**Background**

We build dredging and inspection robots for reservoirs, water intakes and harbour basins. Each job needs a different tool, but all of them need the same thing beneath it: a tethered chassis that crawls along the bottom on two tracks. Our own workshop will assemble and service it, often on a quay.

**Goals**

- Carry a 100 kg tool, either at the middle of the chassis or on a frame above it.
- Drive at 1 km/h, pull 2,000 N, and steer by its tracks.
- Climb a 30 degree slope with the tool, and hold there with the power off.
- Clear 35 mm stones between the tracks.
- Keep the mean ground pressure under 15 kPa with the tool on, weighed in air.
- Carry our camera and lamp (12 V, barrels 36 mm across), each aimed by hand at least 25 degrees up and down.
- Stop within 1 s if the data link is lost.
- Let one track and its drive be exchanged without disturbing the other.

**Constraints**

- Volume: 40 a year.
- Water: fresh or sea, silty, to 50 m; IP68.
- Overall size: at most 1,300 mm long, 700 mm wide and 350 mm high, with the camera at any aim.
- Mass: at most 120 kg without the tool.
- Supply: a 10 mm tether brings 380 V DC and 2,000 W. Data runs on the same two cores; a third core is earth.
- Recovery: the chassis must stand a 2,000 N rearward pull from the tether.
- Lifting: by crane on four slings, with the tool fitted.
- Corrosion protection must last 2,000 hours in the sea before renewal.

---

## What the bottom asks of the drives

Chassis and tool together are about 200 kg, or 1,962 N in air. A 30 degree slope takes half of that, 981 N. The harder case is a turn in which one track takes the whole 2,000 N pull, so I size each drive for that.

Two tracks 100 mm wide with 798 mm of level contact give 1,962 / (2 × 0.1 × 0.798) = 12.3 kPa.

At 50 m the water presses with 0.5 MPa. Anything filled with air must carry that; anything filled with oil need not.

## Where the drives and the electronics go

| Choice | Option | Sized at the limits | Result |
|---|---|---|---|
| Drive position | Across, in line with the sprockets | At 700 mm width, 500 mm remains between the tracks. Two drives of at least 234 mm fill 468 mm of it | Loses the tool bay |
| | Lengthwise inside each track, with a right-angle output | Fits in the track's length | Chosen |
| Drive sealing | Air inside | The lip seals see 5 bar and are rated at 0.5 bar | Fails |
| | Oil, held 0.3 bar over the water | The seals see 0.3 bar | Chosen |
| Electronics | Round pressure tube | To take a 166 mm tray flat it is over 180 mm across and ends above z 250 | Fills the space under a top-mounted tool |
| | Flat box | Lid top at z 160 | Chosen |

Each track becomes a self-contained module on a flooded tube frame. Eight M8 screws and one cable connector release it. Along its centreline lie the sprocket, drive, oil compensator and tensioner.

## Why the sprocket is 208 mm across

The gears set this size. A 135 mm bevel wheel passes through a 142 mm case bore. The covers over that bore are 168 mm across, and the sprocket rings, bored to 172 mm, turn round them. Rim screws and teeth outside them bring the diameter to 208 mm.

The track's cords run at a radius of 106.67 mm, so one turn moves the chassis 670 mm. At 25 r/min that is 1.0 km/h. A 3,000 r/min motor therefore needs 120:1: a bought 24:1 planetary set, then a 5:1 spiral bevel set.

| Place | Needed | Available |
|---|---|---|
| Sprocket, continuous | 2,000 N × 0.1067 m = 213 N m | 2.55 × 120 × 0.75 = 229 N m |
| Sprocket, peak | 300 N m | bevel set, 300 N m |
| Planetary output | 49 N m at the motor's rated torque in cold oil, about 55 in warm, peak 64 | 50 N m, peak 80 |
| Holding on the slope | 981 × 0.1067 / 2 = 52 N m a side | 1 N m brake × 120 = 120 N m |
| Output bearings 32006 | about 8 kN on one bearing, with up to 3 kN of tooth thrust | about 44 kN static |
| Inner pinion bearing 30203 | about 7 kN, with up to 4 kN of tooth thrust | about 18 kN static |

The 75 per cent efficiency is an estimate for cold oil, still to be tested.

The output shaft carries a sprocket half on a hexagon at each end. With 30 teeth, a multiple of six, the halves are in phase however they are fitted. Each disc takes its torque through twelve steel sleeves. If the halves share 300 N m, the outer sleeves carry 430 N each, or 430 / (8 × 10) = 5.4 MPa on the polyethylene. The seals run on ground hub necks, so the steel shaft stays in oil.

## Keeping the track on and tight

Horns down the track's middle run in grooves in the road wheels and the wear strip. Sprockets and idlers have plain rims between the two rows of track teeth, with 1 mm of play a side.

Nine twin road wheels a side sit 87 mm apart, in two sizes. The first is raised 6 mm to start the track's climb to the idlers.

Reversing at 300 N m is the tensioner's worst case. The track pulls 300 / 0.1067 = 2,812 N along each strand at the idlers, which adds up to 5.1 kN, of which 4.7 kN pushes aft. The M10 jack screw sees 4,700 / 58 = 81 MPa. The arm draws back 25 mm to release the track and has 10 mm forward for stretch. Two screws then clamp it.

## Frame, tool and tether loads

Frame tubes are 30 × 30 × 3 mm. The tool's 981 N at the middle of a 270 mm cross tube gives about 31 MPa beside the drain hole. A 2,000 N tether pull bends the rear tube to 2,000 × 300 / 4 / 2,480 = 60 MPa. The anchor eye sees 2,000 / (2 × 9 × 6) = 19 MPa. Stainless 304 yields at about 200 MPa.

Screw heads under the frame are sunk into bushes, so the clearance stays 41 mm.

## A dry box at 50 m

The lid is 12 mm thick over a room of 284 × 170 mm. Taken as simply supported, it sees 0.53 × 0.5 × 170² / 12² = 53 MPa before the ports raise it locally. Water pressure closes the lid on its seal. The power modules sit on an aluminium tray on the box floor, which passes their heat to the water.

## Pieces and how they are made

At 40 a year I avoid moulds for the made pieces.

| Pieces | Material | Process | What it asks of the shape |
|---|---|---|---|
| Sprocket discs and rings, wear strips | HDPE | milled from sheet | steel inserts and sleeves at the sprocket screws |
| Idlers, road wheels | acetal | turned; idler teeth milled | pressed bushes |
| Channels, side plates, skirts, flanges, shelves | 304 | laser-cut, some bent | the motor's opening is milled after bending |
| Frame tubes, posts, idler arms | 304 | sawn, drilled or milled, welded | drain holes |
| Gear cases | 304 | plasma-cut, milled, bored | flat faces 46 mm apart |
| Bearing covers, reducer and motor housings, tail caps | 304 | turned, milled | the reducer housing's seats bored in one chucking |
| Hubs, end washers | 316 | turned; hubs broached and ground | seal track on the hub |
| Output shafts | 42CrMo4 | turned, milled, ground | bearing seats, hexagon ends |
| Rear motor shields | C45 | turned | kept in oil |
| Box and lid | 6061-T6 | milled, anodised | seal groove |
| Deck, tray | 5052-H32 | laser-cut | tray left bare for heat and earth |
| Camera and lamp clamps, valve covers | PA12 | powder printed | no tooling |

Bought: tracks, motors, gear sets, brakes, encoders, bearings, seals, compensators, anodes, power modules, camera, lamp, connectors and fasteners.

## Cables and oil hoses

The tether enters the lid through a gland and is tied to a rear post. A modem shares its two power cores, and the third earths box, lid and frame. The tether's connector has a 24 mm shell and the drives' have 27 mm, so they cannot be crossed. One hybrid cable serves each drive. Two 6 mm hoses join each motor's tail to the filling valve and the compensator. Camera and lamp cables have loops for the tilt.

## Assembly and service

1. Weld and passivate the frames.
2. Set the pinion in its housing, then close the gear case. Build and test the motor separately; four tie screws join them.
3. Fit wheels, compensator, tensioner and drive to each side frame, then sprockets and track.
4. Bolt on the modules, anodes and deck, then the box, closed and vacuum-tested with its cables in the glands, and last the camera and lamp. Join the connectors.
5. Fill with oil with the vent plug uppermost.

The skirts leave the road-wheel bolts uncovered.

## Check against the brief

| Target | Verdict |
|---|---|
| 100 kg tool | Strength met: 31 MPa in the cross tube, which lies about 130 mm ahead of the chassis's middle, or about 250 N on each of four posts, with 125 × 197 / 1,400 = 18 MPa when the slope pushes them sideways. The tool must bring its own clamps, and a frame on the posts must leave room for the camera and lamp, which stand higher. To sit at the middle, the tool must also be clamped to the stub that rises through the deck from the cross tube below, with its weight between the two tubes |
| 1 km/h | Met at 3,000 r/min |
| Steering | Torque met: turning on the spot at a friction of 1 needs 1,962 × 0.798 / 4 / 0.48 = 815 N a track, or 87 N m; turning in silt is to be tested |
| 2,000 N pull | Drives met with both tracks, 107 N m each; one track alone needs 213 of an estimated 229 N m, to be tested. **Missed on grip**: 1,962 N of weight, less under water, would need a friction coefficient above 1. At the slope's 0.58 it would take 2,000 / 0.58 = 3,448 N of weight under water, so more than 21.6 kPa weighed in air. Question to the buyer: will the pull that the grip allows do, at most 0.58 × 1,962 = 1,138 N, or may mass and ground pressure rise? |
| 30 degree slope | Torque and brakes met; the grip of 0.58 is to be tested, and tipping with a tool on the posts to be worked out |
| 35 mm stones | Met, 41 mm |
| 15 kPa | Met, 12.3 kPa mean |
| Camera and lamp aim | Met, 30 degrees each way |
| Stop on lost link | Contactor set to drop at 0.5 s; stopping time to be tested |
| Exchange of one side | Met: eight M8 screws and one connector |
| Size | Met: 1,164 × 594 × 316 mm, with the idlers fully forward, over the sprockets' hub screws and with the camera fully down |
| 120 kg | Met: nominally 100 kg, about 104 kg summed from the pieces; to be weighed |
| 50 m, IP68 | To be pressure-tested; the wear of seals and wheel bushes in silt is to be tested too |
| 2,000 W | To be tested; a 2,000 N pull at 1 km/h takes 2,000 × 0.278 / 0.75 = 741 W from the motors. At 2 × 800 W, converter, servo drives and motors together would have to reach 80 per cent, before lamp and camera. That is doubtful, so the servo drives need a shared power limit |
| Tether recovery | Met in the frame, 60 MPa; the tether's own grip is to be tested |
| Four-sling lift | **Missed** until there is a spreader frame. On upright slings the eyes hold: 102 kg an eye if the front pair carries everything, rated 140 kg. Slings that run to one hook slope, and at 45 degrees such an eye is good for only about 100 kg, so the lift needs a spreader frame that keeps all four upright; it costs height under the crane. A tool on the posts brings the centre of mass above the eyes, so the hook must sit higher over the spreader than that centre over the eyes, or the load can tip over; the tool's frame must also leave the front slings a way up. Hang angle with a tool to be tested |
| 2,000 h of protection | To be tested; 0.6 kg of zinc is estimated at 3,000 h, which assumes a draw of 0.6 × 780 / 3,000 = 0.16 A; 2,000 h would allow 0.23 A. The draw of the bare steel must be worked out, and zinc added if it is more |
| 40 a year | Met for the made pieces: none needs a mould. Whether the bought track can be had without a new one must be asked of its maker |

Weak spots still open:

- The planetary set runs at 49 of its 50 N m in cold oil and would pass them in warm, and the bevel set reaches its full 300 N m at peak, so the servo drives must limit the torque.
- Between the last road wheel and the sprocket, 189 mm of track has no wheel over it, so the sprocket shares the ground load, at most 1,962 N on bearings good for about 44 kN.
- The idler axles and the sprockets' hub screws stand 6 to 7 mm outside the tracks and will meet walls first. They need a guard, for which the 700 mm limit leaves 53 mm a side.
- Stainless 304 can pit in crevices in the sea, so it depends on its anodes. Whether these reach inside the flooded tubes must be settled before release, or the tubes need a better grade.

Open points, which the model below doesn't show yet:

- Spreader frame: holds up release. Its corners must stand over the eyes, which are 240 mm apart in front, 210 mm behind and 580 mm from front to rear. Its bars, the sling lengths and the proof load are still to be worked out.
- Camera cable: it crosses over the left front eye, in the way of the upright sling. It must be led clear of it, with its loop for the tilt kept.
- The buyer's answer on pull: holds up release, as it may change weight, tracks and lifting eyes.

design.py (build123d, millimetres) builds the pieces and their assembly, and ends with product, the parts list, where each made piece names the folder of its shop programs. Its other words: bodies: what moves as one, the first standing still; joins: how the copies of a body hold; joints: a tree, each at 0 in the pose drawn; stops: copies that meet at the end of a range; couples: gears, screws, belts and cables; rolls: how it runs on the floor; cables: drawn only; order: each copy with the way it comes from, and how far; show: about six seconds of the product at work; along: threaded on before the wire is fixed; carries: the load of its use; yearly: how many are made in a year; spec: the ratings, loads, sizes and flows of such a product; drives: what moves each axis; tools: tool points with their payload; tolerances: datums, sizes and fits that matter, by piece. Part 1 of 4:

FILE: design.py
"""Tethered underwater chassis on two rubber tracks: nominally 1200 x 580 x 300 mm and 100 kg, 50 m of water.

x runs across (left track at +x), y runs aft, z is up. Sizes of a track module are measured from the middle of its track.
"""
import math
from collections import defaultdict
from functools import partial
from itertools import cycle, pairwise

from build123d import *


# ---------------------------------------------------------------- tracks and wheels
GAUGE = 480
TRACK_W, CARCASS, TREAD_H = 100, 7, 3
TRACK_T = CARCASS + TREAD_H
TRACK_TEETH, TREAD_BLOCKS = 112, 120
CORD = 2.67  # the cords lie this far under the inner face, which gives track, sprocket and idler the same pitch
TOOTH_R, TOOTH_SINK, TOOTH_PLAY = 7, 2, 0.5  # round teeth, their centres sunk into the carcass
ROW_X, HORN_W, HORN_H = 32, 12, 10  # a row of teeth along each edge, and guide horns down the middle
TEETH_X = ROW_X - 1  # up to here sprockets and idlers are plain rims, which run between the two rows and guide them
HORN_WAY = HORN_W + 4  # groove for the horns in road wheels and wear strip
BLOCK_W, BLOCK_SHOULDER, BLOCK_TIP = 24, 15, 1
SPROCKET_D, SPROCKET_TEETH = 208, 30  # a multiple of six: both halves are in phase however they go on their hexagons
SPROCKET_Y, SPROCKET_Z = 490, TRACK_T + SPROCKET_D / 2
DISC_T, DISC_PILOT, RING_T, RING_BORE, RING_X = 8, 2, 20, 172, 25
DISC_HOLES, DISC_HOLE, DISC_HOLE_PCD = 6, 36, 120
RIM_SCREWS, RIM_PCD, RIM_HOLE = 15, 188, 4.1
INSERT, INSERT_HOLE = (6.5, 8), (6, 12)  # steel threads for the rim screws
SLEEVE_D, SLEEVE_FLANGE = 8, (11, 1)  # the hub screws clamp steel sleeves, which carry the torque into the disc
IDLER_D, IDLER_TEETH, IDLER_T, IDLER_X, IDLER_RECESS = 80, 12, 19, 28, (24, 2.5)
IDLER_Y, IDLER_Z = -500, 178
WHEEL_BUSH, BUSH_FLANGE = (15, 17), (23, 1)  # polymer, lubricated by the water
ROAD_BUSH_L, IDLER_BUSH_L, BUSH_PRESS, BUSH_PLAY, END_PLAY = 17, 9, 0.05, 0.1, 0.3
PLASTIC_PRESS, STEEL_PRESS, HEAVY_PRESS = 0.1, 0.02, 0.06
SMALL_WHEEL_D, LARGE_WHEEL_D, WHEEL_HOLE, WHEEL_GROOVE_DEPTH = 50, 62, 16, HORN_H + 2
AXLES, FIRST_AXLE_Y, AXLE_PITCH = 9, -395, 87
LOW_AXLE_Z, HIGH_AXLE_Z = TRACK_T + SMALL_WHEEL_D / 2, TRACK_T + LARGE_WHEEL_D / 2
AXLE_TAP = 15
AXLE_SPOTS = [(FIRST_AXLE_Y + k * AXLE_PITCH, LOW_AXLE_Z if k % 2 else HIGH_AXLE_Z) for k in range(AXLES)]

# ---------------------------------------------------------------- side frame
CHANNEL_T, CHANNEL_R = 3, 3
LOW_W, LOW_TOP, LOW_EDGE, LOW_FRONT, LOW_REAR = 70, 88, 36, -410, 380
LOBE_R = {HIGH_AXLE_Z: 15, LOW_AXLE_Z: 9}
WINDOW_L, WINDOW_PITCH = 32, 59
LOW_WINDOWS = [(-372 + k * WINDOW_PITCH, 58) for k in range(12)]
TOP_W, TOP_Z, TOP_EDGE, TOP_FRONT, TOP_REAR = 88, 201, 168, -283, 375
TOP_WINDOWS = [(157 + k * WINDOW_PITCH, 183) for k in (-6, -4, -3, -2, 0, 1)]
MOTOR_WAY_W, MOTOR_WAY_Y, MOTOR_WAY_R = 50, 70, 10  # the motor lies in an opening of the wheel channel's web
PLATE_T, PLATE_GAP = 4, 47
PLATE_X = PLATE_GAP / 2
PLATE_FRONT, PLATE_REAR, SPROCKET_ROOM = -398, 410, 3
PLATE_STEP_Y, PLATE_TAIL_Z = 5, 141  # behind this step the plates pass over the motor
TABS_Y, TAB_L, TAB_PLAY = (-140, 45, 230), 30, 0.2
FOOT_BOLTS = [(383, 160), (398, 186)]  # the gear case hangs between the side plates
FOOT_SHIM = (50, 18, 0.5)  # its thickness is chosen to fill the welded gap
HEEL_SCREW, HEEL_LOBE_R, HEEL_BOSS_D = (368, 56), 12, 18  # and stands between two bosses in the wheel channel
WELD_NUT_AF, WELD_NUT_H, WELD_NUT_HOLE = 11, 5, 8  # DIN 929 M6
SKIRT_T, SKIRT_TOP, SKIRT_EDGE, SKIRT_NOSE, SKIRT_CHIN, SKIRT_REAR = 3, 195, 62, -392, -334, 378
SKIRT_UPPER = [(y, 181) for y in (-130, 70, 270)]
SKIRT_LOWER = [(y, 72) for y in (-325, -120, 60, 235, 368)]
SKIRT_STANDOFF = (TOP_W - LOW_W) / 2
BAND_Y, BAND_Z, BAND_PITCH, BAND_SLOT = -195, 140, 175, 7
STRIP_W, STRIP_T, STRIP_FRONT, STRIP_REAR, STRIP_CHAMFER = 54, 15, -372, 370, 2
STRIP_SCREWS = [(x, -230 + 185 * k) for k in range(4) for x in (-17, 17)]
BAR_W, BAR_BOTTOM, BAR_STEP, BAR_TOP = 40, 56, 165, 195
FLANGE_W, FLANGE_H, FLANGE_Z, FLANGE_T = 80, 62, 104, 5  # where a module is bolted to a post
MOUNT_BOLTS = [(y, FLANGE_Z + z) for y in (-31, 31) for z in (-20, 20)]

# ---------------------------------------------------------------- tensioner
ARM, ARM_WALL, ARM_R, ARM_Z, ARM_FRONT, ARM_REAR = 45, 3, 5, 174, -513, -290
ARM_WINDOWS_Y, ARM_WINDOW_Z, ARM_WINDOW = (-452, -424), 180, (16, 14, 3.5)
IDLER_AXLE_D = 18
ARM_AXLE_HOLE = IDLER_AXLE_D + 0.1
ARM_CLAMPS_Y, CLAMP_SLOT_W, CLAMP_BAR = (-340, -300), 8, (56, 20, 8)
CLAMP_WASHER = (6.4, 17, 3)  # DIN 7349, thick enough to bridge the slot
TAKE_UP, STRETCH = 25, 10  # travel aft to slacken the track, and forward for one that has stretched
GUIDE_Y, GUIDE_L, GUIDE_PLAY = -340, 108, 0.5  # plates over and under the arm, welded on the side away from it
END_PLATE, END_PLATE_T = 42, 6
JACK_Y, JACK_T, JACK_H, JACK_L, JACK_PITCH = -253, 10, 44, 70, 1.5
IDLER_STUD, IDLER_WASHER_D, IDLER_WASHER_T = 10.5, 19, 3

# ---------------------------------------------------------------- gear case and output, measured from the sprocket's axis
# Case-hardened spiral bevel set, 35 degrees: at 300 N m the teeth carry 5.2 kN, with 1150 MPa on the flank and 540 at the root
MODULE, PINION_TEETH, WHEEL_TEETH, GEAR_FACE = 3, 9, 45, 21
GEAR_WEB, GEAR_BACK = 7, 25
PINION_BEARING = (17, 40, 13.25, 12, 11)  # 30203: bore, outside, width, cone, cup
OUT_BEARING = (30, 55, 17, 17, 13)  # 32006
SEAL, SEAL_LEAD_IN = (35, 47, 7), (32, 3.2)  # DIN 3760, with its lead-in of 25 degrees
CAGE_ROOM, CAGE_D, SETTING_RING = 2, 33, (48.5, 54.5)  # free before the cage of a taper bearing; the rings are ground to set backlash and end play
CASE_W, CASE_R, CASE_BORE, CASE_LEAD_IN = PLATE_GAP - 2 * FOOT_SHIM[2], 85, 142, 0.4
CASE_NOSE, CASE_TOP, CASE_CHIN, HEEL_TAP = 135, 82, 70, 16
COVER_R, COVER_SPIGOT, COVER_T, COVER_DISH, COVER_BOSS_D, COVER_X = 84, 3, 11, (136, 4.5), 68, 37.5
COVER_PCD, COVER_SCREWS, COVER_TAP = 158, 8, 11
COVER_SPIGOT_D = CASE_BORE - 0.02  # a centring fit, which carries the load of the bearing into the case
COVER_RING_D, PLUG_R = 143, DISC_HOLE_PCD / 2  # the plugs are reached through the holes of the sprocket
SHAFT_MID_D, SHAFT_SHOULDER, SHAFT_FLANGE_D, SHAFT_FLANGE_T = 40, 10, 78, 7
GEAR_PCD, GEAR_SCREWS, DOWEL_D = 60, 6, 8  # the seat centres the wheel, and two spring dowels share its torque
HEX_AF, HEX_PLAY, HEX_X, SHAFT_END, SHAFT_TAP = 24, 0.1, 27.5, 46, 14
HUB_X, HUB_D, HUB_T, HUB_BOSS = 38, 96, 5, 36
HUB_CIRCLES = [(52, 0), (84, 30)]  # circle of six M5 and its first angle
END_WASHER_D, END_WASHER_T, END_RING, END_GROOVE = 35, 4, (29, 1.5), (2.1, 1.1)  # its O-ring, and the groove's width and depth

# ---------------------------------------------------------------- reducer housing, measured forward from the sprocket's axis
PINION_SHOULDER, OUTER_CUP_Z, PINION_SHIM = 70, 139, 0.5  # the shim is chosen to set the pinion's depth of mesh
PINION_NUT, NUT_ROOM = (28, 7), 44
SPLINE, SPLINE_L = (6, 13, 16, 3.5), 20  # ISO 14: splines, root, tip and their width
PLANETARY_RATIO, PLANETARY_D, PLANETARY_L, PLANETARY_Z = 24, 62, 62, 160
SPIGOT_RING_Z, SEAL_BORE = 128, 62.5
EARS, EARS_T, EARS_R, EARS_FILLET, EARS_BLANK = (44, 83), 8, 5.5, 9, 90  # flanges for the four tie screws that hold motor and reducer to the case
TIE_SPOTS, TIE_TAP = [(x, y) for x in (-16, 16) for y in (-36, 36)], 17

# ---------------------------------------------------------------- motor, measured forward from the face of its flange
MOTOR_D, MOTOR_L, MOTOR_SPIGOT, MOTOR_FLOOR, MOTOR_THROAT, WINDING_ROOM = 68, 164, 10, 5, 24, 58
MOTOR_Z = PLANETARY_Z + PLANETARY_L + MOTOR_SPIGOT  # from the sprocket's axis
PIN, PIN_PCD, PIN_DEPTH = (4, 12), 51, 6.5  # three spring dowels take the torque of the planetary ring
OIL_WAY_PCD, OIL_WAY_D = 37, 4
STATOR_D, STATOR_Z, STACK, STATOR_BORE, END_TURNS = 60, 13, 55, 37, 6
ROTOR_D, ROTOR_BORE = 36, 20
REAR_SHIELD_D, REAR_SHIELD_Z, SHIELD_T, SHIELD_BORE, PULLER_PCD = 62, 77, 14, 20, 50
ROTOR_BEARING, FRONT_BEARING_Z = (12, 28, 8), -6  # 6001, open
CIRCLIP = (29.4, 1.2, 1.3)  # DIN 472 28 x 1.2: groove, thickness, width of the groove
STUB_D, ROTOR_START, ROTOR_END = 8, -18, 125
BRAKE_D, BRAKE_L, BRAKE_PCD, BRAKE_Z = 56, 29, 48, REAR_SHIELD_Z + SHIELD_T
BRAKE_ANGLES, ENCODER_LIFT = (90, 210, 330), 8
WAVE_WASHER = (23, 27.6, 0.3, 1.4)  # bore, outside, sheet and fitted height; 3.4 high when free
LEAD_R, LEAD_NOTCH = 29.7, (16, 10, 3)
CAP_SPIGOT, CAP_T, CAP_SCREW_Z, CAP_ANGLES, CAP_TAP = 20, 8, MOTOR_L - 5, (30, 150, 270), 7.5
MOUTH_D, MOUTH_L, MOUTH_RAMP = 64, 10.5, 2  # wider than the cap's O-ring, which passes the screw holes untouched and is eased in by the ramp
CAP_GLAND_Y, CAP_HOSE = -10, (10, 16)
ROTOR_KEY, ROTOR_KEYS_Z = (2, 8), (-13, 96)
GROOVE_DEPTH, GROOVE_W = 1.6, 2.7  # for O-rings of 2 mm cord
SLIP, COVER_PLAY, KEY_SINK = 0.04, 0.1, 0.6  # a key lies this much of its height in the shaft
PINION_CUP_SEAT, OUT_CUP_SEAT = [bearing[1] - STEEL_PRESS for bearing in (PINION_BEARING, OUT_BEARING)]
NECK_D, ROTOR_BEARING_SEAT = [bearing[1] + STEEL_PRESS for bearing in (PINION_BEARING, ROTOR_BEARING)]  # these outer rings slide in

# ---------------------------------------------------------------- oil compensator and filling valve
COMPENSATOR_D, COMPENSATOR_L, COMPENSATOR_HEAD, COMPENSATOR_Y, COMPENSATOR_Z = 44, 210, 25, -20, 112  # between the side plates
COMPENSATOR_TAPS, COMPENSATOR_TAP = [(-COMPENSATOR_HEAD / 2, z) for z in (-12, 12)], 10
VALVE_Y, VALVE_Z, VALVE_BOX, VALVE_WALL = -348, 148, (88, 64, 18), 3
VALVE_SCREWS = [(-36, -22), (36, -22)]
VALVE_SPIGOT, VALVE_NIPPLE = (0, -8), (0, 5)

# ---------------------------------------------------------------- centre frame
TUBE, TUBE_WALL, TUBE_R = 30, 3, 4
POST_WALL, POST_R = 2, 3
FRAME_W, FRAME_FRONT, FRAME_REAR, FRAME_Z = 330, -402, 495, 41
FRAME_TOP, FRAME_L = FRAME_Z + TUBE, FRAME_REAR - FRAME_FRONT
POST_W, POST_D, POST_TOP, POST_CAP_T = 20, 40, 268, 2
POST_X, POSTS_Y = (FRAME_W + POST_W) / 2, (-263, 303)
POST_SLOT, POST_SLOT_Z, POST_WINDOW, POST_WINDOW_R, POST_WINDOW_Z = (6, 30), 244, 18, 3, 247
POST_BOLTS_X, POST_BOLTS_Z = (-5, 5), (220, 191)
POST_TIE_Z = 262.5  # hole for a cable tie, which leaves the cap free for the payload
TOOL_X, TOOL_Y, STUB_L = -90, -100, 35
TOOL_HOLE, TOOL_HOLE_Z, TOOL_SLOT, TOOL_SLOT_Z = 14, 248, (24, 7), 141
BOX_TUBES_Y = (-340, -234)
CROSS_BOLT_X, EYE_X, DRAIN = 120, 105, 6
DECK_W, DECK_FRONT, DECK_T = 320, 265, 5
ANCHOR_L, ANCHOR_W, ANCHOR_T, ANCHOR_EYE = 50, 90, 6, 18
BUSH_D = 14  # through a tube wherever a screw enters it, fused round both ends and dressed flush
BUSH_SINK, BUSH_TAP = (9, 6.5), 18  # every head is sunk or on top, so that nothing hangs under the frame
DRIVER_HOLE = 7  # through the rails, under the lid's screws
ANODE, ANODE_STRAP, ANODE_STUDS = (90, 26, 20), (140, 20, 3), [(-58, 0), (58, 0)]  # zinc, behind two cross tubes
STUD_FLANGE, FRAME_EARTH_X = 0.8, 122

# ---------------------------------------------------------------- electronics box, measured from its middle
BOX_Y, BOX_W, BOX_L, BOX_H, BOX_WALL, BOX_FLOOR, BOX_R = -287, 300, 186, 77, 8, 14, 12
BOX_FLANGE, BOX_FLANGE_T, LID_T, LID_OVER = 11, 8, 12, 12
LID_Z = FRAME_TOP + BOX_H
LID_SCREWS = ([(x, s * (BOX_L + BOX_FLANGE) / 2) for s in (-1, 1) for x in range(-140, 141, 70)]
              + [(s * (BOX_W + BOX_FLANGE) / 2, y) for s in (-1, 1) for y in (-60, 0, 60)])
LID_RING_OUT, LID_GROOVE, LID_CORD, LID_TAP, BOX_TAP = 6, (4.7, 2.7), 3.5, 7.5, 8
SMALL_GLANDS = [(-127, -43), (-127, -17), (100, -33)]  # lamp, spare socket, camera
LARGE_GLANDS = [(-109, 32), (-108, 68), (84, 44)]  # right drive, tether, left drive
LID_PLUGS = [(-128, -68), (-79, -74), (-46, -74), (62, -73), (62, -51)]
BOX_FEET = [(s * CROSS_BOLT_X, y - BOX_Y) for s in (-1, 1) for y in BOX_TUBES_Y]
# What the box holds: size, place and fixing holes
TRAY, TRAY_SCREWS, TRAY_TAP = (280, 166, 4), [(x, 6) for x in (-126, -47, 47, 126)], 7.5
TRAY_Z = FRAME_TOP + BOX_FLOOR
CONVERTER, CONVERTER_AT, CONVERTER_HOLES = (160, 72, 30), (-56, -42), [(x, y) for x in (-75, 75) for y in (-26, 26)]
SERVO, SERVOS_AT, SERVO_HOLES = (92, 60, 24), [(-90, 48), (90, 48)], [(-41, 0), (41, 0)]
CONTACTOR, CONTACTOR_AT, SMALL_HOLES = (40, 32, 28), (-21, 22), [(-15, 0), (15, 0)]
FUSES, FUSES_AT = (40, 32, 20), (21, 22)
MAIN_FUSE, MAIN_FUSE_AT, MAIN_FUSE_HOLES = (54, 18, 20), (-94, 6), [(-22, 0), (22, 0)]
BOX_EARTH, LID_EARTH, STRAP_EARTH, EARTH_OPENING = (-59, 6), (-70, 52), (85, 81), (12, 22, 5)
LUG_T, LUG_R, LUG_H = 0.8, 7, 9
RESISTOR, RESISTOR_AT, RESISTOR_HOLES = (76, 28, 14), (0, 62), [(-33, 0), (33, 0)]
MODEM, MODEM_ON, MODEM_HOLES = (64, 36, 12), (14, -12), [(-27, 0), (27, 0)]
FILTER, FILTER_ON, FILTER_HOLES = (44, 30, 10), (-46, -12), [(-17, 0), (17, 0)]
PROBE, PROBE_AT = (22, 10, 8), (96, 6)
BOARD, BOARD_AT, BOARD_LIFT = (104, 76, 1.6), (84, -42), 6
BOARD_PLUGS = {"supply": (-43, 17), "modem": (-43, 1), "lamp": (-43, -12), "spare": (44, -20), "contactor": (-31, 31), "bus": (-17, 31), "camera": (14, 31), "probe": (30, 31)}
BOARD_HOLES = [(x, y) for x in (-47, 47) for y in (-33, 33)]
EAR, EAR_T = 10, 3

# ---------------------------------------------------------------- camera and lamp
SHEET, SHEET_R = 2, 2
SHELF_Z, SHELF_IN, SHELF_DROP = 229, 100, 14
SHELF_EAR = 18  # the flanges deepen where they leave the web
SIGHT_X, PIVOT_Z, SIGHT_Z, TILT = 113, 244, 279, 30
TONGUE_W, TONGUE_R, BRACKET_L, BRACKET_SCREWS_Y = 20, 8, 36, (-12.5, 12.5)
HEEL_X, HEEL_W, HEEL_DROP = 6.1, 3.4, 7  # the corners of two heels meet the bracket at both ends of the tilt
BARREL_D, CLAMP_L, CLAMP_WALL, CLAMP_W, CLAMP_EAR_T, CLAMP_GAP = 36, 36, 3, 56, 4, 10
CLAMP_SCREWS = [(x, y) for x in (-24, 24) for y in (-11, 11)]
CAMERA_L, CAMERA_FACE = 100, -309
LAMP_L, LAMP_FACE, BEZEL_D, BEZEL_T = 56, -286, 48, 5
SOCKETS_X, SOCKET_PLATE = (-156, -138), (56, 20)

CLEAR = {3: 3.4, 4: 4.5, 5: 5.5, 6: 6.6, 8: 9, 10: 11}  # clearance holes, ISO 273
PITCH = {3: 0.5, 4: 0.7, 5: 0.8, 6: 1, 8: 1.25, 10: 1.5}  # coarse threads, ISO 261
SPRING_DOWEL = {4: (0.8, 0.5), 8: (1.5, 1)}  # wall, and width of the slot when fitted, ISO 8752
SINK = 2.24  # countersink for ISO 10642, in diameters
RUN_ON = 1.6  # pitches of drilled hole under a blind thread
X, Y, Z = Vector(1, 0, 0), Vector(0, 1, 0), Vector(0, 0, 1)
UP = (Align.CENTER, Align.CENTER, Align.MIN)
DOWN = (Align.CENTER, Align.CENTER, Align.MAX)


# ================================================================ helpers
def polar(r, angle):
    return r * math.cos(math.radians(angle)), r * math.sin(math.radians(angle))


def on_circle(d, count, first=0):
    return [polar(d / 2, first + 360 * k / count) for k in range(count)]


def along(at, way, turn=0):
    """A place whose z points along way; its y is up where way is level."""
    way = Vector(way).normalized()
    return Location(Plane(Vector(at), X if abs(way.Z) > 0.999 else Z.cross(way), way)) * Rot(0, 0, turn)


def chamfered(profile):
    """The corners of a closed profile; a third number breaks that corner by so much."""
    corners = []
    for before, (r, z, *size), after in zip(profile[-1:] + profile, profile, profile[1:] + profile[:1]):
        for other in (before, after) if size else ():
            run = math.dist((r, z), other[:2])
            corners.append((r + (other[0] - r) * size[0] / run, z + (other[1] - z) * size[0] / run))
        corners += [] if size else [(r, z)]
    return corners


def half_section(profile):
    """The face that turns about z into a round piece."""
    return Plane.XZ * Face(Wire.make_polygon(chamfered(profile)))


def both_ways(half):
    """An outline that is the same at both ends, from its upper half."""
    return [(r, -z, *size) for r, z, *size in half[::-1]] + half


def tube_section(width, depth, wall, r):
    with BuildSketch() as section:
        RectangleRounded(width, depth, r)
        RectangleRounded(width - 2 * wall, depth - 2 * wall, r - wall, mode=Mode.SUBTRACT)
    return section.sketch


def u_section(width, top, edge, t, r):
    """A bent channel, open downward, across x and z."""
    with BuildSketch(Plane.XZ) as section:
        with Locations((0, top)):
            Rectangle(width, top - edge, align=(Align.CENTER, Align.MAX))
        fillet(section.vertices().group_by(Axis.Y)[-1], r + t)
        with Locations((0, top - t)):
            RectangleRounded(width - 2 * t, 2 * (top - edge), r, align=(Align.CENTER, Align.MAX), mode=Mode.SUBTRACT)
    return section.sketch


def tooth_gaps(d, teeth):
    """What is cut from a wheel for the track's round teeth; it leaves a tooth on +x."""
    with BuildSketch() as gaps:
        with PolarLocations(d / 2 + TOOTH_SINK, teeth, 180 / teeth):
            Circle(TOOTH_R + TOOTH_PLAY)
    return gaps.sketch


def tapped(d, depth):
    """A blind tapped hole that goes down from z = 0: the thread at its major diameter, and the drill's run-on."""
    core, full = (d - PITCH[d]) / 2, depth + RUN_ON * PITCH[d]
    with BuildPart() as hole:
        revolve(half_section([(0, 0), (0, -full - core * math.tan(math.radians(20))), (core, -full), (core, -depth), (d / 2, -depth), (d / 2, 0)]), Axis.Z)
    return hole.part


def keyseat(key, d, z):
    """The seat of a DIN 6885 A key, on the +y side of a shaft."""
    with BuildPart() as seat:
        with BuildSketch(Plane.XZ.offset(-(d / 2 - KEY_SINK * key[0]))):
            with Locations((0, z)):
                SlotOverall(key[1], key[0], rotation=90)
        extrude(amount=-key[0])
    return seat.part


# ================================================================ track
TRACK_WHEELS = [(SPROCKET_Y, SPROCKET_Z, SPROCKET_D / 2), (IDLER_Y, IDLER_Z, IDLER_D / 2),
                (*AXLE_SPOTS[0], SMALL_WHEEL_D / 2), (*AXLE_SPOTS[1], SMALL_WHEEL_D / 2)]


def track_wraps():
    """For each wheel: its centre and radius, the angles at which the track meets and leaves it, and the straight run after it."""
    leaves, runs, last = [], [], -90
    for (y0, z0, r0), (y1, z1, r1) in pairwise(TRACK_WHEELS + TRACK_WHEELS[:1]):
        span = math.hypot(y1 - y0, z1 - z0)
        angle = math.degrees(math.atan2(z1 - z0, y1 - y0) - math.acos((r0 - r1) / span))
        last += (angle - last) % 360
        leaves.append(last)
        runs.append(math.sqrt(span ** 2 - (r0 - r1) ** 2))
    return [(*wheel, meet, leave, run) for wheel, meet, leave, run in zip(TRACK_WHEELS, [-90] + leaves, leaves, runs)]


WRAPS = track_wraps()
TRACK_L = sum((r + CORD) * math.radians(leave - meet) + run for _, _, r, meet, leave, run in WRAPS)
TRACK_PITCH = TRACK_L / TRACK_TEETH


def on_track(s, out=0):
    """The point s along the cords and so far outside the inner face, and the angle of the outward normal there."""
    for y, z, r, meet, leave, run in WRAPS:
        arc = (r + CORD) * math.radians(leave - meet)
        if s <= arc + run:
            angle = meet + math.degrees(min(s, arc) / (r + CORD))
            (a, b), (c, d) = polar(r + out, angle), polar(max(s - arc, 0), angle + 90)
            return y + a + c, z + b + d, angle
        s -= arc + run


def track_loop(out):
    """The face within the line that runs so far outside the track's inner face."""
    arcs = [[Vector(0, y, z) + Vector(0, *polar(r + out, a)) for a in (meet, (meet + leave) / 2, leave)] for y, z, r, meet, leave, _ in WRAPS]
    with BuildLine() as loop:
        for arc, following in pairwise(arcs + arcs[:1]):
            ThreePointArc(*arc)
            Line(arc[-1], following[0])
    return Face(loop.wire())


def tooth_row(high, start, width):
    """Round-topped teeth that stand so high on the track's inner face."""
    shank = high + TOOTH_SINK - TOOTH_R
    spots = [on_track(k * TRACK_PITCH, TOOTH_SINK - shank / 2) for k in range(TRACK_TEETH)]
    with BuildSketch(Plane.YZ) as teeth:
        with Locations(*[Location((y, z), angle) for y, z, angle in spots]):
            if shank:
                SlotCenterToCenter(shank, 2 * TOOTH_R)
            else:
                Circle(TOOTH_R)
        add(Plane.YZ.to_local_coords(track_loop(TOOTH_SINK / 2)), mode=Mode.INTERSECT)
    return [Solid.extrude(Pos(X * start) * tooth, X * width) for tooth in teeth.sketch.faces()]


def make_track():
    block = Face(Wire.make_polygon([(TRACK_W, -BLOCK_W / 2), (TRACK_W, BLOCK_W / 2), (BLOCK_SHOULDER, BLOCK_W / 2), (BLOCK_TIP, 0), (BLOCK_SHOULDER, -BLOCK_W / 2)]))
    spots = [on_track(k * TRACK_L / TREAD_BLOCKS, TOOTH_SINK) for k in range(TREAD_BLOCKS)]
    with BuildPart() as tread:
        extrude([Plane((0, y, z), X * (-1) ** k, (0, *polar(1, angle))) * block for k, (y, z, angle) in enumerate(spots)], TRACK_T)
        extrude(track_loop(TRACK_T) - track_loop(CARCASS / 2), TRACK_W / 2, X, both=True, mode=Mode.INTERSECT)
    teeth = [tooth for start in (-TRACK_W / 2, ROW_X) for tooth in tooth_row(TOOTH_R - TOOTH_SINK, start, TRACK_W / 2 - ROW_X)]
    horns = tooth_row(HORN_H, -HORN_W / 2, HORN_W)
    with BuildPart() as track:
        extrude(Pos(-X * TRACK_W / 2) * (track_loop(CARCASS) - track_loop(0)), TRACK_W, X)
        add(teeth + horns + tread.solids())
    return track.part


IDLER_ANGLE = min((on_track(k * TRACK_PITCH)[2] for k in range(TRACK_TEETH)), key=lambda angle: abs(angle - 155)) + 180 / IDLER_TEETH
RIM_SPOTS = on_circle(RIM_PCD, RIM_SCREWS)
HUB_SPOTS = [spot for d, first in HUB_CIRCLES for spot in on_circle(d, 6, first)]
DISC_BORE, PILOT_D, SLEEVE_HOLE = HUB_BOSS + 0.2, RING_BORE - 0.1, SLEEVE_D - PLASTIC_PRESS


def make_sprocket_disc():
    """The pilot, under z = 0, centres the ring."""
    with BuildPart() as disc:
        Cylinder(SPROCKET_D / 2, DISC_T, align=UP)
        extrude(tooth_gaps(SPROCKET_D, SPROCKET_TEETH), DISC_T, mode=Mode.SUBTRACT)
        Cylinder(PILOT_D / 2, DISC_PILOT, align=DOWN)
        Hole(DISC_BORE / 2)
        with PolarLocations(DISC_HOLE_PCD / 2, DISC_HOLES):
            Hole(DISC_HOLE / 2)
        with Locations(*HUB_SPOTS):
            Hole(SLEEVE_HOLE / 2)
        with Locations(*RIM_SPOTS):
            Hole(RIM_HOLE / 2)
    return disc.part


def make_sprocket_ring():
    with BuildPart() as ring:
        Cylinder(SPROCKET_D / 2, RING_T, align=UP)
        extrude(Pos(0, 0, TEETH_X - RING_X) * tooth_gaps(SPROCKET_D, SPROCKET_TEETH), RING_T, mode=Mode.SUBTRACT)
        Hole(RING_BORE / 2)
        with Locations(*[(x, y, RING_T) for x, y in RIM_SPOTS]):
            Hole(INSERT_HOLE[0] / 2, INSERT_HOLE[1])
    return ring.part


WHEEL_SEAT_D, WHEEL_JOURNAL_D = WHEEL_BUSH[1] - BUSH_PRESS, WHEEL_BUSH[0] - BUSH_PLAY
IDLER_FLOOR = IDLER_T - IDLER_RECESS[1]
IDLER_BLANK = [(IDLER_D / 2, 0), (IDLER_D / 2, IDLER_T), (IDLER_RECESS[0] / 2, IDLER_T), (IDLER_RECESS[0] / 2, IDLER_FLOOR),
               (WHEEL_SEAT_D / 2, IDLER_FLOOR, 0.4), (WHEEL_SEAT_D / 2, 0, 0.4)]


def make_idler():
    with BuildPart() as idler:
        revolve(half_section(IDLER_BLANK), Axis.Z)
        extrude(Pos(0, 0, TEETH_X - IDLER_X) * tooth_gaps(IDLER_D, IDLER_TEETH), IDLER_T, mode=Mode.SUBTRACT)
    return idler.part


IDLER_SHOULDER, IDLER_NUT_X = IDLER_X - BUSH_FLANGE[1] - END_PLAY, IDLER_X + IDLER_FLOOR + BUSH_FLANGE[1] + END_PLAY
STUD_RELIEF, STUD_RELIEF_D = (IDLER_NUT_X, IDLER_NUT_X + 2), 6.2
IDLER_AXLE = both_ways([(IDLER_AXLE_D / 2, IDLER_SHOULDER), (WHEEL_JOURNAL_D / 2, IDLER_SHOULDER), (WHEEL_JOURNAL_D / 2, STUD_RELIEF[0], 0.4),
                        *[(STUD_RELIEF_D / 2, z) for z in STUD_RELIEF], (8 / 2, STUD_RELIEF[1]), (8 / 2, IDLER_NUT_X + IDLER_STUD, 0.7), (0, IDLER_NUT_X + IDLER_STUD)])


def make_idler_washer():
    with BuildPart() as washer:
        Cylinder(IDLER_WASHER_D / 2, IDLER_WASHER_T, align=UP)
        Hole(8.4 / 2)
    return washer.part


def make_idler_axle():
    with BuildPart() as axle:
        revolve(half_section(IDLER_AXLE), Axis.Z)
    return axle.part


AXLE_END = LOW_W / 2 - CHANNEL_T
WHEEL_W = 2 * (AXLE_END - BUSH_FLANGE[1] - END_PLAY)
WHEEL_SEAT_X = WHEEL_W / 2 - ROAD_BUSH_L


def road_wheel_profile(d):
    groove = d / 2 - WHEEL_GROOVE_DEPTH
    outside = [(groove, HORN_WAY / 2), (d / 2, HORN_WAY / 2), (d / 2, WHEEL_W / 2, 2)]
    inside = [(WHEEL_HOLE / 2, WHEEL_SEAT_X), (WHEEL_SEAT_D / 2, WHEEL_SEAT_X), (WHEEL_SEAT_D / 2, WHEEL_W / 2, 0.4)]
    return both_ways(outside) + both_ways(inside)[::-1]


def make_small_road_wheel():
    with BuildPart() as wheel:
        revolve(half_section(road_wheel_profile(SMALL_WHEEL_D)), Axis.Z)
    return wheel.part


def make_large_road_wheel():
    with BuildPart() as wheel:
        revolve(half_section(road_wheel_profile(LARGE_WHEEL_D)), Axis.Z)
    return wheel.part


ROAD_AXLE = both_ways([(WHEEL_JOURNAL_D / 2, AXLE_END, 0.5), (0, AXLE_END)])


def make_road_axle():
    with BuildPart() as axle:
        revolve(half_section(ROAD_AXLE), Axis.Z)
        with Locations(*[along(Z * s * AXLE_END, Z * s) for s in (-1, 1)]):
            add(tapped(6, AXLE_TAP), mode=Mode.SUBTRACT)
    return axle.part


# ================================================================ side frame
def bent_wheel_channel():
    """As it leaves the brake, with its web whole."""
    with BuildPart() as channel:
        extrude(Pos(0, LOW_FRONT) * u_section(LOW_W, LOW_TOP, TRACK_T, CHANNEL_T, CHANNEL_R), LOW_REAR - LOW_FRONT, Y)
        with BuildSketch(Plane.YZ):
            Polygon((LOW_FRONT, HIGH_AXLE_Z), (FIRST_AXLE_Y, LOW_EDGE), (325, LOW_EDGE), (345, 48), (LOW_REAR, 48), (LOW_REAR, LOW_TOP), (LOW_FRONT, LOW_TOP), align=None)
            for y, z in AXLE_SPOTS:
                with Locations((y, z)):
                    Circle(LOBE_R[z])
            with Locations(*AXLE_SPOTS):
                Circle(CLEAR[6] / 2, mode=Mode.SUBTRACT)
            with Locations(HEEL_SCREW):
                Circle(HEEL_LOBE_R)
                Circle(CLEAR[10] / 2, mode=Mode.SUBTRACT)
            with Locations(*LOW_WINDOWS):
                RectangleRounded(WINDOW_L, 12, 1.5, mode=Mode.SUBTRACT)
            with Locations(*SKIRT_LOWER):
                Circle(WELD_NUT_HOLE / 2, mode=Mode.SUBTRACT)
        extrude(amount=LOW_W, both=True, mode=Mode.INTERSECT)
    return channel.part


def make_wheel_channel():
    """The motor's opening lies close to both bends, and is cut after them."""
    with BuildPart() as channel:
        add(bent_wheel_channel())
        with BuildSketch(Plane.XY.offset(LOW_TOP)):
            with Locations((0, LOW_REAR)):
                RectangleRounded(MOTOR_WAY_W, 2 * (LOW_REAR - MOTOR_WAY_Y), MOTOR_WAY_R)
        extrude(amount=-CHANNEL_T, mode=Mode.SUBTRACT)
    return channel.part


HEEL_BOSS_L = AXLE_END - CASE_W / 2


def bush_profile(bore, outside, length):
    return [(bore / 2, 0), (outside / 2, 0, 0.3), (outside / 2, length, 0.3), (bore / 2, length)]


def make_heel_boss():
    with BuildPart() as boss:
        revolve(half_section(bush_profile(CLEAR[10], HEEL_BOSS_D, HEEL_BOSS_L)), Axis.Z)
    return boss.part


def make_top_channel():
    with BuildPart() as channel:
        extrude(Pos(0, TOP_FRONT) * u_section(TOP_W, TOP_Z, TOP_EDGE, CHANNEL_T, CHANNEL_R), TOP_REAR - TOP_FRONT, Y)
        with BuildSketch(Plane.YZ):
            with Locations(*TOP_WINDOWS):
                RectangleRounded(WINDOW_L, 10, 1.5)
            with Locations(*SKIRT_UPPER):
                Circle(WELD_NUT_HOLE / 2)
        extrude(amount=TOP_W, both=True, mode=Mode.SUBTRACT)
        with BuildSketch(Plane.XY.offset(TOP_Z)):
            with Locations(*[(s * (PLATE_X + PLATE_T / 2), y) for s in (-1, 1) for y in TABS_Y]):
                Rectangle(PLATE_T + TAB_PLAY, TAB_L + TAB_PLAY)
            with Locations(*STRIP_SCREWS):
                Circle(WELD_NUT_HOLE / 2)
        extrude(amount=-CHANNEL_T, mode=Mode.SUBTRACT)
    return channel.part


VALVE_TAPS = [(VALVE_Y + y, VALVE_Z + z) for y, z in VALVE_SCREWS]
COMPENSATOR_SCREWS = [(COMPENSATOR_Y + y, COMPENSATOR_Z + z) for y, z in COMPENSATOR_TAPS]


def make_side_plate():
    under_web, front, rear = TOP_Z - CHANNEL_T, ARM_CLAMPS_Y[0] - STRETCH, ARM_CLAMPS_Y[1] + TAKE_UP
    with BuildPart() as plate:
        with BuildSketch() as outline:
            Polygon((PLATE_FRONT + 6, LOW_TOP), (PLATE_STEP_Y, LOW_TOP), (PLATE_STEP_Y, PLATE_TAIL_Z), (PLATE_REAR, PLATE_TAIL_Z), (PLATE_REAR, under_web),
                    (TOP_FRONT - 1, under_web), (TOP_FRONT - 1, TOP_Z), (PLATE_FRONT, TOP_Z), (PLATE_FRONT, 152), (PLATE_FRONT + 6, 140), align=None)
            with Locations((SPROCKET_Y, SPROCKET_Z)):
                Circle(SPROCKET_D / 2 + SPROCKET_ROOM, mode=Mode.SUBTRACT)
            fillet([v for v in outline.vertices() if abs(v.Y - PLATE_TAIL_Z) < 0.01 or abs(v.X - PLATE_REAR) < 0.01], 6)
            with Locations(*[(y, under_web) for y in TABS_Y]):
                Rectangle(TAB_L, 2 * CHANNEL_T)
            with Locations((-383, 180), (-366, 180)):
                RectangleRounded(8, 20, 2, mode=Mode.SUBTRACT)
            with Locations(((front + rear) / 2, ARM_Z)):
                SlotOverall(rear - front + 6, CLAMP_SLOT_W, mode=Mode.SUBTRACT)
            with Locations((-192, 140)):  # for the spanners on the jack and its nut, and to see the oil level
                RectangleRounded(100, 64, 6, mode=Mode.SUBTRACT)
            with Locations((-368, 116), (VALVE_Y + VALVE_SPIGOT[0], VALVE_Z + VALVE_SPIGOT[1])):
                Circle(6, mode=Mode.SUBTRACT)
            with Locations(*FOOT_BOLTS):
                Circle(CLEAR[8] / 2, mode=Mode.SUBTRACT)
            with Locations(*COMPENSATOR_SCREWS):
                Circle(CLEAR[6] / 2, mode=Mode.SUBTRACT)
            with Locations(*VALVE_TAPS):
                Circle(4 / 2, mode=Mode.SUBTRACT)
        extrude(amount=PLATE_T)
    return plate.part


def make_arm_guide():
    with BuildPart() as guide:
        Box(PLATE_GAP, GUIDE_L, PLATE_T, align=UP)
    return guide.part


FOOT_MIDDLE = tuple(sum(values) / len(values) for values in zip(*FOOT_BOLTS))
FOOT_ANGLE = math.degrees(math.atan2(FOOT_BOLTS[1][1] - FOOT_MIDDLE[1], FOOT_BOLTS[1][0] - FOOT_MIDDLE[0]))


def make_foot_shim():
    with BuildPart() as shim:
        with BuildSketch():
            with Locations(FOOT_MIDDLE):
                SlotOverall(*FOOT_SHIM[:2], rotation=FOOT_ANGLE)
            with Locations(*FOOT_BOLTS):
                Circle(CLEAR[8] / 2, mode=Mode.SUBTRACT)
        extrude(amount=FOOT_SHIM[2])
    return shim.part


def make_skirt():
    with BuildPart() as skirt:
        with BuildSketch() as outline:
            Polygon((SKIRT_CHIN, SKIRT_EDGE), (SKIRT_REAR, SKIRT_EDGE), (SKIRT_REAR, SKIRT_TOP), (SKIRT_NOSE, SKIRT_TOP), align=None)
            fillet(outline.vertices(), 7)
            with Locations(*[(-317 + 27 * k, 129) for k in range(3)]):
                SlotOverall(64, 8, rotation=114, mode=Mode.SUBTRACT)
            with Locations(*[(BAND_Y + k * BAND_PITCH, BAND_Z) for k in range(4)]):
                SlotOverall(72, BAND_SLOT, rotation=40, mode=Mode.SUBTRACT)
                with Locations((-14, 20), (14, -20)):
                    SlotOverall(32, BAND_SLOT, rotation=40, mode=Mode.SUBTRACT)
            with Locations(*[(BAND_Y + (k + 0.5) * BAND_PITCH, BAND_Z) for k in range(3)]):
                Polygon((13, 0), (0, 10), (-13, 0), (0, -10), align=None, mode=Mode.SUBTRACT)
                for turn in (0, 180):
                    Polygon((48, 0), (12, 28), (8, 22), (36, 0), (8, -22), (12, -28), align=None, rotation=turn, mode=Mode.SUBTRACT)
            with Locations(*SKIRT_UPPER, *SKIRT_LOWER, (-357, 177)):
                Circle(CLEAR[6] / 2, mode=Mode.SUBTRACT)
        extrude(amount=SKIRT_T)
    return skirt.part


SPACER_D = 12


def make_skirt_spacer():
    with BuildPart() as spacer:
        revolve(half_section(bush_profile(CLEAR[6], SPACER_D, SKIRT_STANDOFF)), Axis.Z)
    return spacer.part


STRIP_SINK = 0.5  # the screw heads lie under the sliding face


def make_wear_strip():
    with BuildPart() as strip:
        with BuildSketch():
            with Locations((0, (STRIP_FRONT + STRIP_REAR) / 2)):
                RectangleRounded(STRIP_W, STRIP_REAR - STRIP_FRONT, 6)
        extrude(amount=STRIP_T)
        chamfer(strip.edges().group_by(Axis.Z)[-1], STRIP_CHAMFER)
        with Locations((0, (STRIP_FRONT + STRIP_REAR) / 2, STRIP_T)):
            Box(HORN_WAY, STRIP_REAR - STRIP_FRONT, HORN_H, align=DOWN, mode=Mode.SUBTRACT)
        with Locations(*[(x, y, STRIP_T) for x, y in STRIP_SCREWS]):
            CounterSinkHole(CLEAR[6] / 2, SINK * 6 / 2 + STRIP_SINK, counter_sink_angle=90)
    return strip.part


BAR_X = POST_X + POST_W / 2 + FLANGE_T
BAR_T = GAUGE / 2 - LOW_W / 2 - BAR_X
BAR_THIN = BAR_T - SKIRT_STANDOFF


def mount_outline():
    """A stem with an ear on each side; y is the height above the floor."""
    with BuildSketch() as outline:
        with Locations((0, (BAR_BOTTOM + BAR_TOP) / 2)):
            Rectangle(BAR_W, BAR_TOP - BAR_BOTTOM)
        with Locations((0, FLANGE_Z)):
            RectangleRounded(FLANGE_W, FLANGE_H, 8)
        fillet([v for v in outline.vertices() if abs(abs(v.Y - FLANGE_Z) - FLANGE_H / 2) < 0.01 and abs(abs(v.X) - BAR_W / 2) < 0.01], 6)
    return outline.sketch


def make_mount_bar():
    """Its back, which lies on the post's flange, is z = 0."""
    with BuildPart() as bar:
        extrude(mount_outline(), BAR_T)
        with Locations((0, BAR_STEP, BAR_THIN)):
            Box(BAR_W, BAR_TOP, BAR_T, align=(Align.CENTER, Align.MIN, Align.MIN), mode=Mode.SUBTRACT)
        with Locations(*MOUNT_BOLTS):
            Hole(8 / 2)
    return bar.part


def make_post_flange():
    with BuildPart() as flange:
        extrude(mount_outline(), FLANGE_T)
        with Locations(*MOUNT_BOLTS):
            Hole(CLEAR[8] / 2)
    return flange.part


def make_idler_arm():
    """Its axis is y; the clamp screws enter on either side."""
    with BuildPart() as arm:
        extrude(Plane.XZ.offset(-ARM_FRONT) * tube_section(ARM, ARM, ARM_WALL, ARM_R), ARM_REAR - ARM_FRONT, Y)
        with BuildSketch(Plane.YZ):
            with Locations((IDLER_Y, IDLER_Z - ARM_Z)):
                Circle(ARM_AXLE_HOLE / 2)
            with Locations(*[(y, ARM_WINDOW_Z - ARM_Z) for y in ARM_WINDOWS_Y]):
                RectangleRounded(*ARM_WINDOW)
            with Locations(*[(y, 0) for y in ARM_CLAMPS_Y]):
                Circle(CLEAR[6] / 2)
        extrude(amount=ARM, both=True, mode=Mode.SUBTRACT)
    return arm.part


CLAMP_BAR_Y = sum(ARM_CLAMPS_Y) / 2
CLAMP_BAR_TAPS = [(y - CLAMP_BAR_Y, 0) for y in ARM_CLAMPS_Y]


def make_clamp_bar():
    """It lies inside the arm and takes the threads of the clamp screws."""
    with BuildPart() as bar:
        Box(*CLAMP_BAR, align=UP)
        with Locations(*CLAMP_BAR_TAPS):
            Hole(6 / 2)
    return bar.part


def make_arm_end_plate():
    with BuildPart() as plate:
        with BuildSketch():
            RectangleRounded(END_PLATE, END_PLATE, 4)
        extrude(amount=END_PLATE_T)
    return plate.part


def make_jack_block():
    with BuildPart() as block:
        Box(PLATE_GAP, JACK_H, JACK_T, align=UP)
        Hole(10 / 2)
    return block.part


def make_valve_cover():
    length, height, depth = VALVE_BOX
    with BuildPart() as cover:
        with BuildSketch():
            RectangleRounded(length, height, 8)
        extrude(amount=depth)
        fillet(cover.edges().group_by(Axis.Z)[-1], 2.5)
        with BuildSketch():
            RectangleRounded(length - 2 * VALVE_WALL, height - 2 * VALVE_WALL, 5)
            with Locations(*[(x + math.copysign(2, x), y - 3) for x, y in VALVE_SCREWS]):
                RectangleRounded(16, 18, 5, mode=Mode.SUBTRACT)
        extrude(amount=depth - VALVE_WALL, mode=Mode.SUBTRACT)
        with Locations(*[(x, y, depth) for x, y in VALVE_SCREWS]):
            CounterBoreHole(CLEAR[4] / 2, 4.2, 2)
        with Locations(VALVE_NIPPLE):
            Hole(6.5)
    return cover.part


def make_filling_valve():
    """A block with a hose spigot behind, and in front the nipple for the oil pump."""
    thick = VALVE_BOX[2] - VALVE_WALL
    with BuildPart() as valve:
        with BuildSketch():
            RectangleRounded(20, 32, 3)
        extrude(amount=thick)
        with Locations(VALVE_SPIGOT):
            Cylinder(5, PLATE_T + 2, align=DOWN)
        with BuildSketch(Plane.XY.offset(thick)):
            with Locations(VALVE_NIPPLE):
                RegularPolygon(6, 6)
        extrude(amount=8)
        with Locations((*VALVE_NIPPLE, thick)):
            Cylinder(4, 15, align=UP)
    return valve.part


def make_compensator():
    """Its oil port is at the origin; the water reaches the spring's side at the far end, where the level rod stands out."""
    r, end = COMPENSATOR_D / 2, -COMPENSATOR_L
    with BuildPart() as compensator:
        revolve(half_section([(0, end - 8), (3, end - 8, 0.5), (3, end), (r - 1, end, 1.5), (r - 1, 0), (0, 0)]), Axis.Z)
        Box(COMPENSATOR_D, COMPENSATOR_D, COMPENSATOR_HEAD, align=DOWN)
        Hole(10 / 2, 9)
        with Locations(*[along((s * r, y, z), X * s) for s in (-1, 1) for z, y in COMPENSATOR_TAPS]):
            add(tapped(6, COMPENSATOR_TAP), mode=Mode.SUBTRACT)
    return compensator.part


# ================================================================ gear case and output
COVER_SPOTS = on_circle(COVER_PCD, COVER_SCREWS, 180 / COVER_SCREWS)
*CASE_BOLTS, CASE_HEEL = [(y - SPROCKET_Y, z - SPROCKET_Z) for y, z in [*FOOT_BOLTS, HEEL_SCREW]]
CASE_FACE = along((-CASE_NOSE, 0, 0), -X)
NECK_DEPTH = CASE_NOSE - CASE_BORE / 2 + 5


def case_outline():
    """Seen along the output shaft: x aft, y up."""
    corners = [(-CASE_NOSE, CASE_TOP), (-CASE_NOSE, -CASE_CHIN)]
    touch = [polar(CASE_R, math.degrees(math.atan2(y, x) + s * math.acos(CASE_R / math.hypot(x, y)))) for (x, y), s in zip(corners, (-1, 1))]
    with BuildSketch() as outline:
        with BuildLine():
            Polyline(touch[0], *corners, touch[1])
            ThreePointArc(touch[1], (CASE_R, 0), touch[0])
        make_face()
        fillet(outline.vertices().group_by(Axis.X)[0], 8)
    return outline.sketch


CASE_TIES = [(-CASE_NOSE, y, x) for x, y in TIE_SPOTS]


def make_gear_case():
    with BuildPart() as case:
        extrude(case_outline(), CASE_W / 2, both=True)
        Hole(CASE_BORE / 2)
        chamfer([e for e in case.edges().filter_by(GeomType.CIRCLE) if abs(e.radius - CASE_BORE / 2) < 0.01], CASE_LEAD_IN)
        with Locations(*CASE_BOLTS):
            Hole(CLEAR[8] / 2)
        with Locations(CASE_HEEL):
            Hole((10 - PITCH[10]) / 2)
        for spots, d, depth in ((COVER_SPOTS, 5, COVER_TAP), ([CASE_HEEL], 10, HEEL_TAP)):
            with Locations(*[along((x, y, s * CASE_W / 2), Z * s) for x, y in spots for s in (-1, 1)]):
                add(tapped(d, depth), mode=Mode.SUBTRACT)
        with Locations(CASE_FACE):
            Cylinder(NECK_D / 2, NECK_DEPTH, align=DOWN, mode=Mode.SUBTRACT)
            Cone(NECK_D / 2, NECK_D / 2 + 2 * CASE_LEAD_IN, 2 * CASE_LEAD_IN, align=DOWN, mode=Mode.SUBTRACT)
        with Locations(*[along(spot, -X) for spot in CASE_TIES]):
            add(tapped(6, TIE_TAP), mode=Mode.SUBTRACT)
    return case.part


CUP_X = SHAFT_SHOULDER + OUT_BEARING[2]
COVER_IN, COVER_FACE, COVER_OUT = CUP_X - OUT_BEARING[4] - 1, CASE_W / 2, CASE_W / 2 + COVER_T
COVER_GROOVE, COVER_GROOVE_DEPTH = (COVER_RING_D / 2 + 0.5, COVER_RING_D / 2 + 0.5 + GROOVE_W), 1.5
SEAL_X, RING_SEAT_X, DISH_X, SPIGOT_X = COVER_X - SEAL[2], CUP_X + CAGE_ROOM, COVER_FACE + COVER_DISH[1], COVER_FACE - COVER_SPIGOT
COVER_BLANK = [(OUT_CUP_SEAT / 2, COVER_IN, 0.5), (COVER_BOSS_D / 2, COVER_IN, 0.5), (COVER_BOSS_D / 2, SPIGOT_X),
               (COVER_SPIGOT_D / 2, SPIGOT_X, 0.5), (COVER_SPIGOT_D / 2, COVER_FACE), (COVER_R, COVER_FACE, 0.3), (COVER_R, COVER_OUT, 0.5),
               (COVER_BOSS_D / 2, COVER_OUT), (COVER_BOSS_D / 2, COVER_X, 1), (SEAL[1] / 2, COVER_X, 0.5), (SEAL[1] / 2, SEAL_X), (SEAL[1] / 2 - 2, SEAL_X),
               (SEAL[1] / 2 - 2, RING_SEAT_X), (OUT_CUP_SEAT / 2, RING_SEAT_X)]

def make_bearing_cover():
    """It is dished to make room for the bevel wheel. One cover has its plug at the top, to vent, and the other at the bottom, to drain."""
    with BuildPart() as cover:
        revolve(half_section(COVER_BLANK), Axis.Z)
        for radii, z, depth in (((COVER_BOSS_D / 2, COVER_DISH[0] / 2), SPIGOT_X, DISH_X - SPIGOT_X), (COVER_GROOVE, COVER_FACE, COVER_GROOVE_DEPTH)):
            with BuildSketch(Plane.XY.offset(z)):
                Circle(radii[1])
                Circle(radii[0], mode=Mode.SUBTRACT)
            extrude(amount=depth, mode=Mode.SUBTRACT)
        with Locations(*COVER_SPOTS):
            Hole(CLEAR[5] / 2)
        with Locations((0, -PLUG_R)):
            Hole(10 / 2)  # oil plug M10 x 1
    return cover.part


def make_setting_ring():
    with BuildPart() as ring:
        Cylinder(SETTING_RING[1] / 2, CAGE_ROOM, align=UP)
        Hole(SETTING_RING[0] / 2)
    return ring.part


GEAR_SCREW_SPOTS = on_circle(GEAR_PCD, GEAR_SCREWS)
DOWEL_SPOTS = on_circle(GEAR_PCD, 2, 90)
GEAR_SEAT = GEAR_WEB - SHAFT_SHOULDER
FLANGE_BACK = GEAR_SEAT + SHAFT_FLANGE_T
OUT_JOURNAL_D, GEAR_SEAT_D, HEX_STOCK, SHAFT_TIP = OUT_BEARING[0] + STEEL_PRESS, SHAFT_MID_D - SLIP, 27, SHAFT_END - 0.3
SHAFT_HALF = [(OUT_JOURNAL_D / 2, SHAFT_SHOULDER), (OUT_JOURNAL_D / 2, HEX_X, 0.4), (HEX_STOCK / 2, HEX_X), (HEX_STOCK / 2, SHAFT_TIP, 0.8), (0, SHAFT_TIP)]
SHAFT_FLANGE = [(GEAR_SEAT_D / 2, -SHAFT_SHOULDER, 0.5), (GEAR_SEAT_D / 2, GEAR_SEAT), (SHAFT_FLANGE_D / 2, GEAR_SEAT, 0.5), (SHAFT_FLANGE_D / 2, FLANGE_BACK, 0.5),
                (GEAR_SEAT_D / 2, FLANGE_BACK), (GEAR_SEAT_D / 2, SHAFT_SHOULDER, 0.5)]
OUTPUT_SHAFT = both_ways(SHAFT_HALF)[:len(SHAFT_HALF)] + SHAFT_FLANGE + SHAFT_HALF


def make_output_shaft():
    """It lies wholly in the oil: the seals run on the hubs, and the end washers close their hexagons."""
    with BuildPart() as shaft:
        revolve(half_section(OUTPUT_SHAFT), Axis.Z)
        for s in (-1, 1):
            with BuildSketch(Plane.XY.offset(s * HEX_X)):
                Circle(HEX_STOCK)
                RegularPolygon((HEX_AF - HEX_PLAY) / 2, 6, major_radius=False, mode=Mode.SUBTRACT)
            extrude(amount=s * SHAFT_END, mode=Mode.SUBTRACT)
        with Locations(*[along(Z * s * SHAFT_TIP, Z * s) for s in (-1, 1)]):
            add(tapped(8, SHAFT_TAP), mode=Mode.SUBTRACT)
        with Locations(*GEAR_SCREW_SPOTS):
            Hole(CLEAR[6] / 2)
        with Locations(*DOWEL_SPOTS):
            Hole(DOWEL_D / 2)
    return shaft.part


WHEEL_R, PINION_R, MESH_PLAY = MODULE * WHEEL_TEETH / 2, MODULE * PINION_TEETH / 2, 0.1
TOE = 1 - GEAR_FACE / math.hypot(WHEEL_R, PINION_R)


def make_bevel_wheel():
    back_r = WHEEL_R - (GEAR_BACK - PINION_R) * PINION_R / WHEEL_R
    front = [(SHAFT_MID_D / 2, GEAR_SEAT, 0.8), (SHAFT_FLANGE_D / 2 + 1, GEAR_SEAT), (TOE * WHEEL_R - 1.5, -TOE * PINION_R), (TOE * WHEEL_R, -TOE * PINION_R), (WHEEL_R, -PINION_R)]
    back = [(back_r, -GEAR_BACK, 1), (TOE * WHEEL_R, -GEAR_BACK), (COVER_BOSS_D / 2 + 2, -SHAFT_SHOULDER), (SHAFT_MID_D / 2, -SHAFT_SHOULDER, 0.5)]
    with BuildPart() as wheel:
        revolve(half_section(front + back), Axis.Z)
        with Locations(*GEAR_SCREW_SPOTS):
            Hole(6 / 2)
        with Locations(*DOWEL_SPOTS):
            Hole(DOWEL_D / 2)
    return wheel.part


INNER_CUP_Z, PINION_NUT_Z = PINION_SHOULDER + PINION_BEARING[2], OUTER_CUP_Z + PINION_BEARING[2]
PINION_THREAD = (PINION_NUT_Z - 1, PLANETARY_Z - 0.5)


def spline(play=0):
    count, root, tip, width = SPLINE
    with BuildSketch() as section:
        with PolarLocations(0, count // 2):
            Rectangle(2 * tip, width + play)
        Circle((tip + play) / 2, mode=Mode.INTERSECT)
        Circle((root + play) / 2)
    return section.sketch


def make_bevel_pinion():
    r, journal = PINION_BEARING[0] / 2, PINION_BEARING[3]
    head = [(0, TOE * WHEEL_R), (TOE * PINION_R - MESH_PLAY, TOE * WHEEL_R), (PINION_R - MESH_PLAY, WHEEL_R), (PINION_R - 1.5, PINION_SHOULDER), (r, PINION_SHOULDER)]
    shank = [(r, PINION_SHOULDER + journal), (r - 0.2, INNER_CUP_Z), (r - 0.2, OUTER_CUP_Z), (r, PINION_NUT_Z - journal), (r, PINION_THREAD[1], 0.5), (0, PINION_THREAD[1])]
    with BuildPart() as pinion:
        revolve(half_section(head + shank), Axis.Z)
        extrude(Pos(0, 0, PINION_THREAD[1]) * spline(), PLANETARY_Z + SPLINE_L - PINION_THREAD[1], Z)
    return pinion.part


def make_pinion_nut():
    """M17 x 1, self-locking; it sets the preload of the pinion's bearings."""
    with BuildPart() as nut:
        Cylinder(PINION_NUT[0] / 2, PINION_NUT[1], align=UP)
        Hole(PINION_BEARING[0] / 2)
        with PolarLocations(PINION_NUT[0] / 2, 4):
            Box(4, 4, PINION_NUT[1], align=UP, mode=Mode.SUBTRACT)
    return nut.part


SEAL_TRACK_D, HUB_FACE = SEAL[0] - SLIP, HUB_X + HUB_T
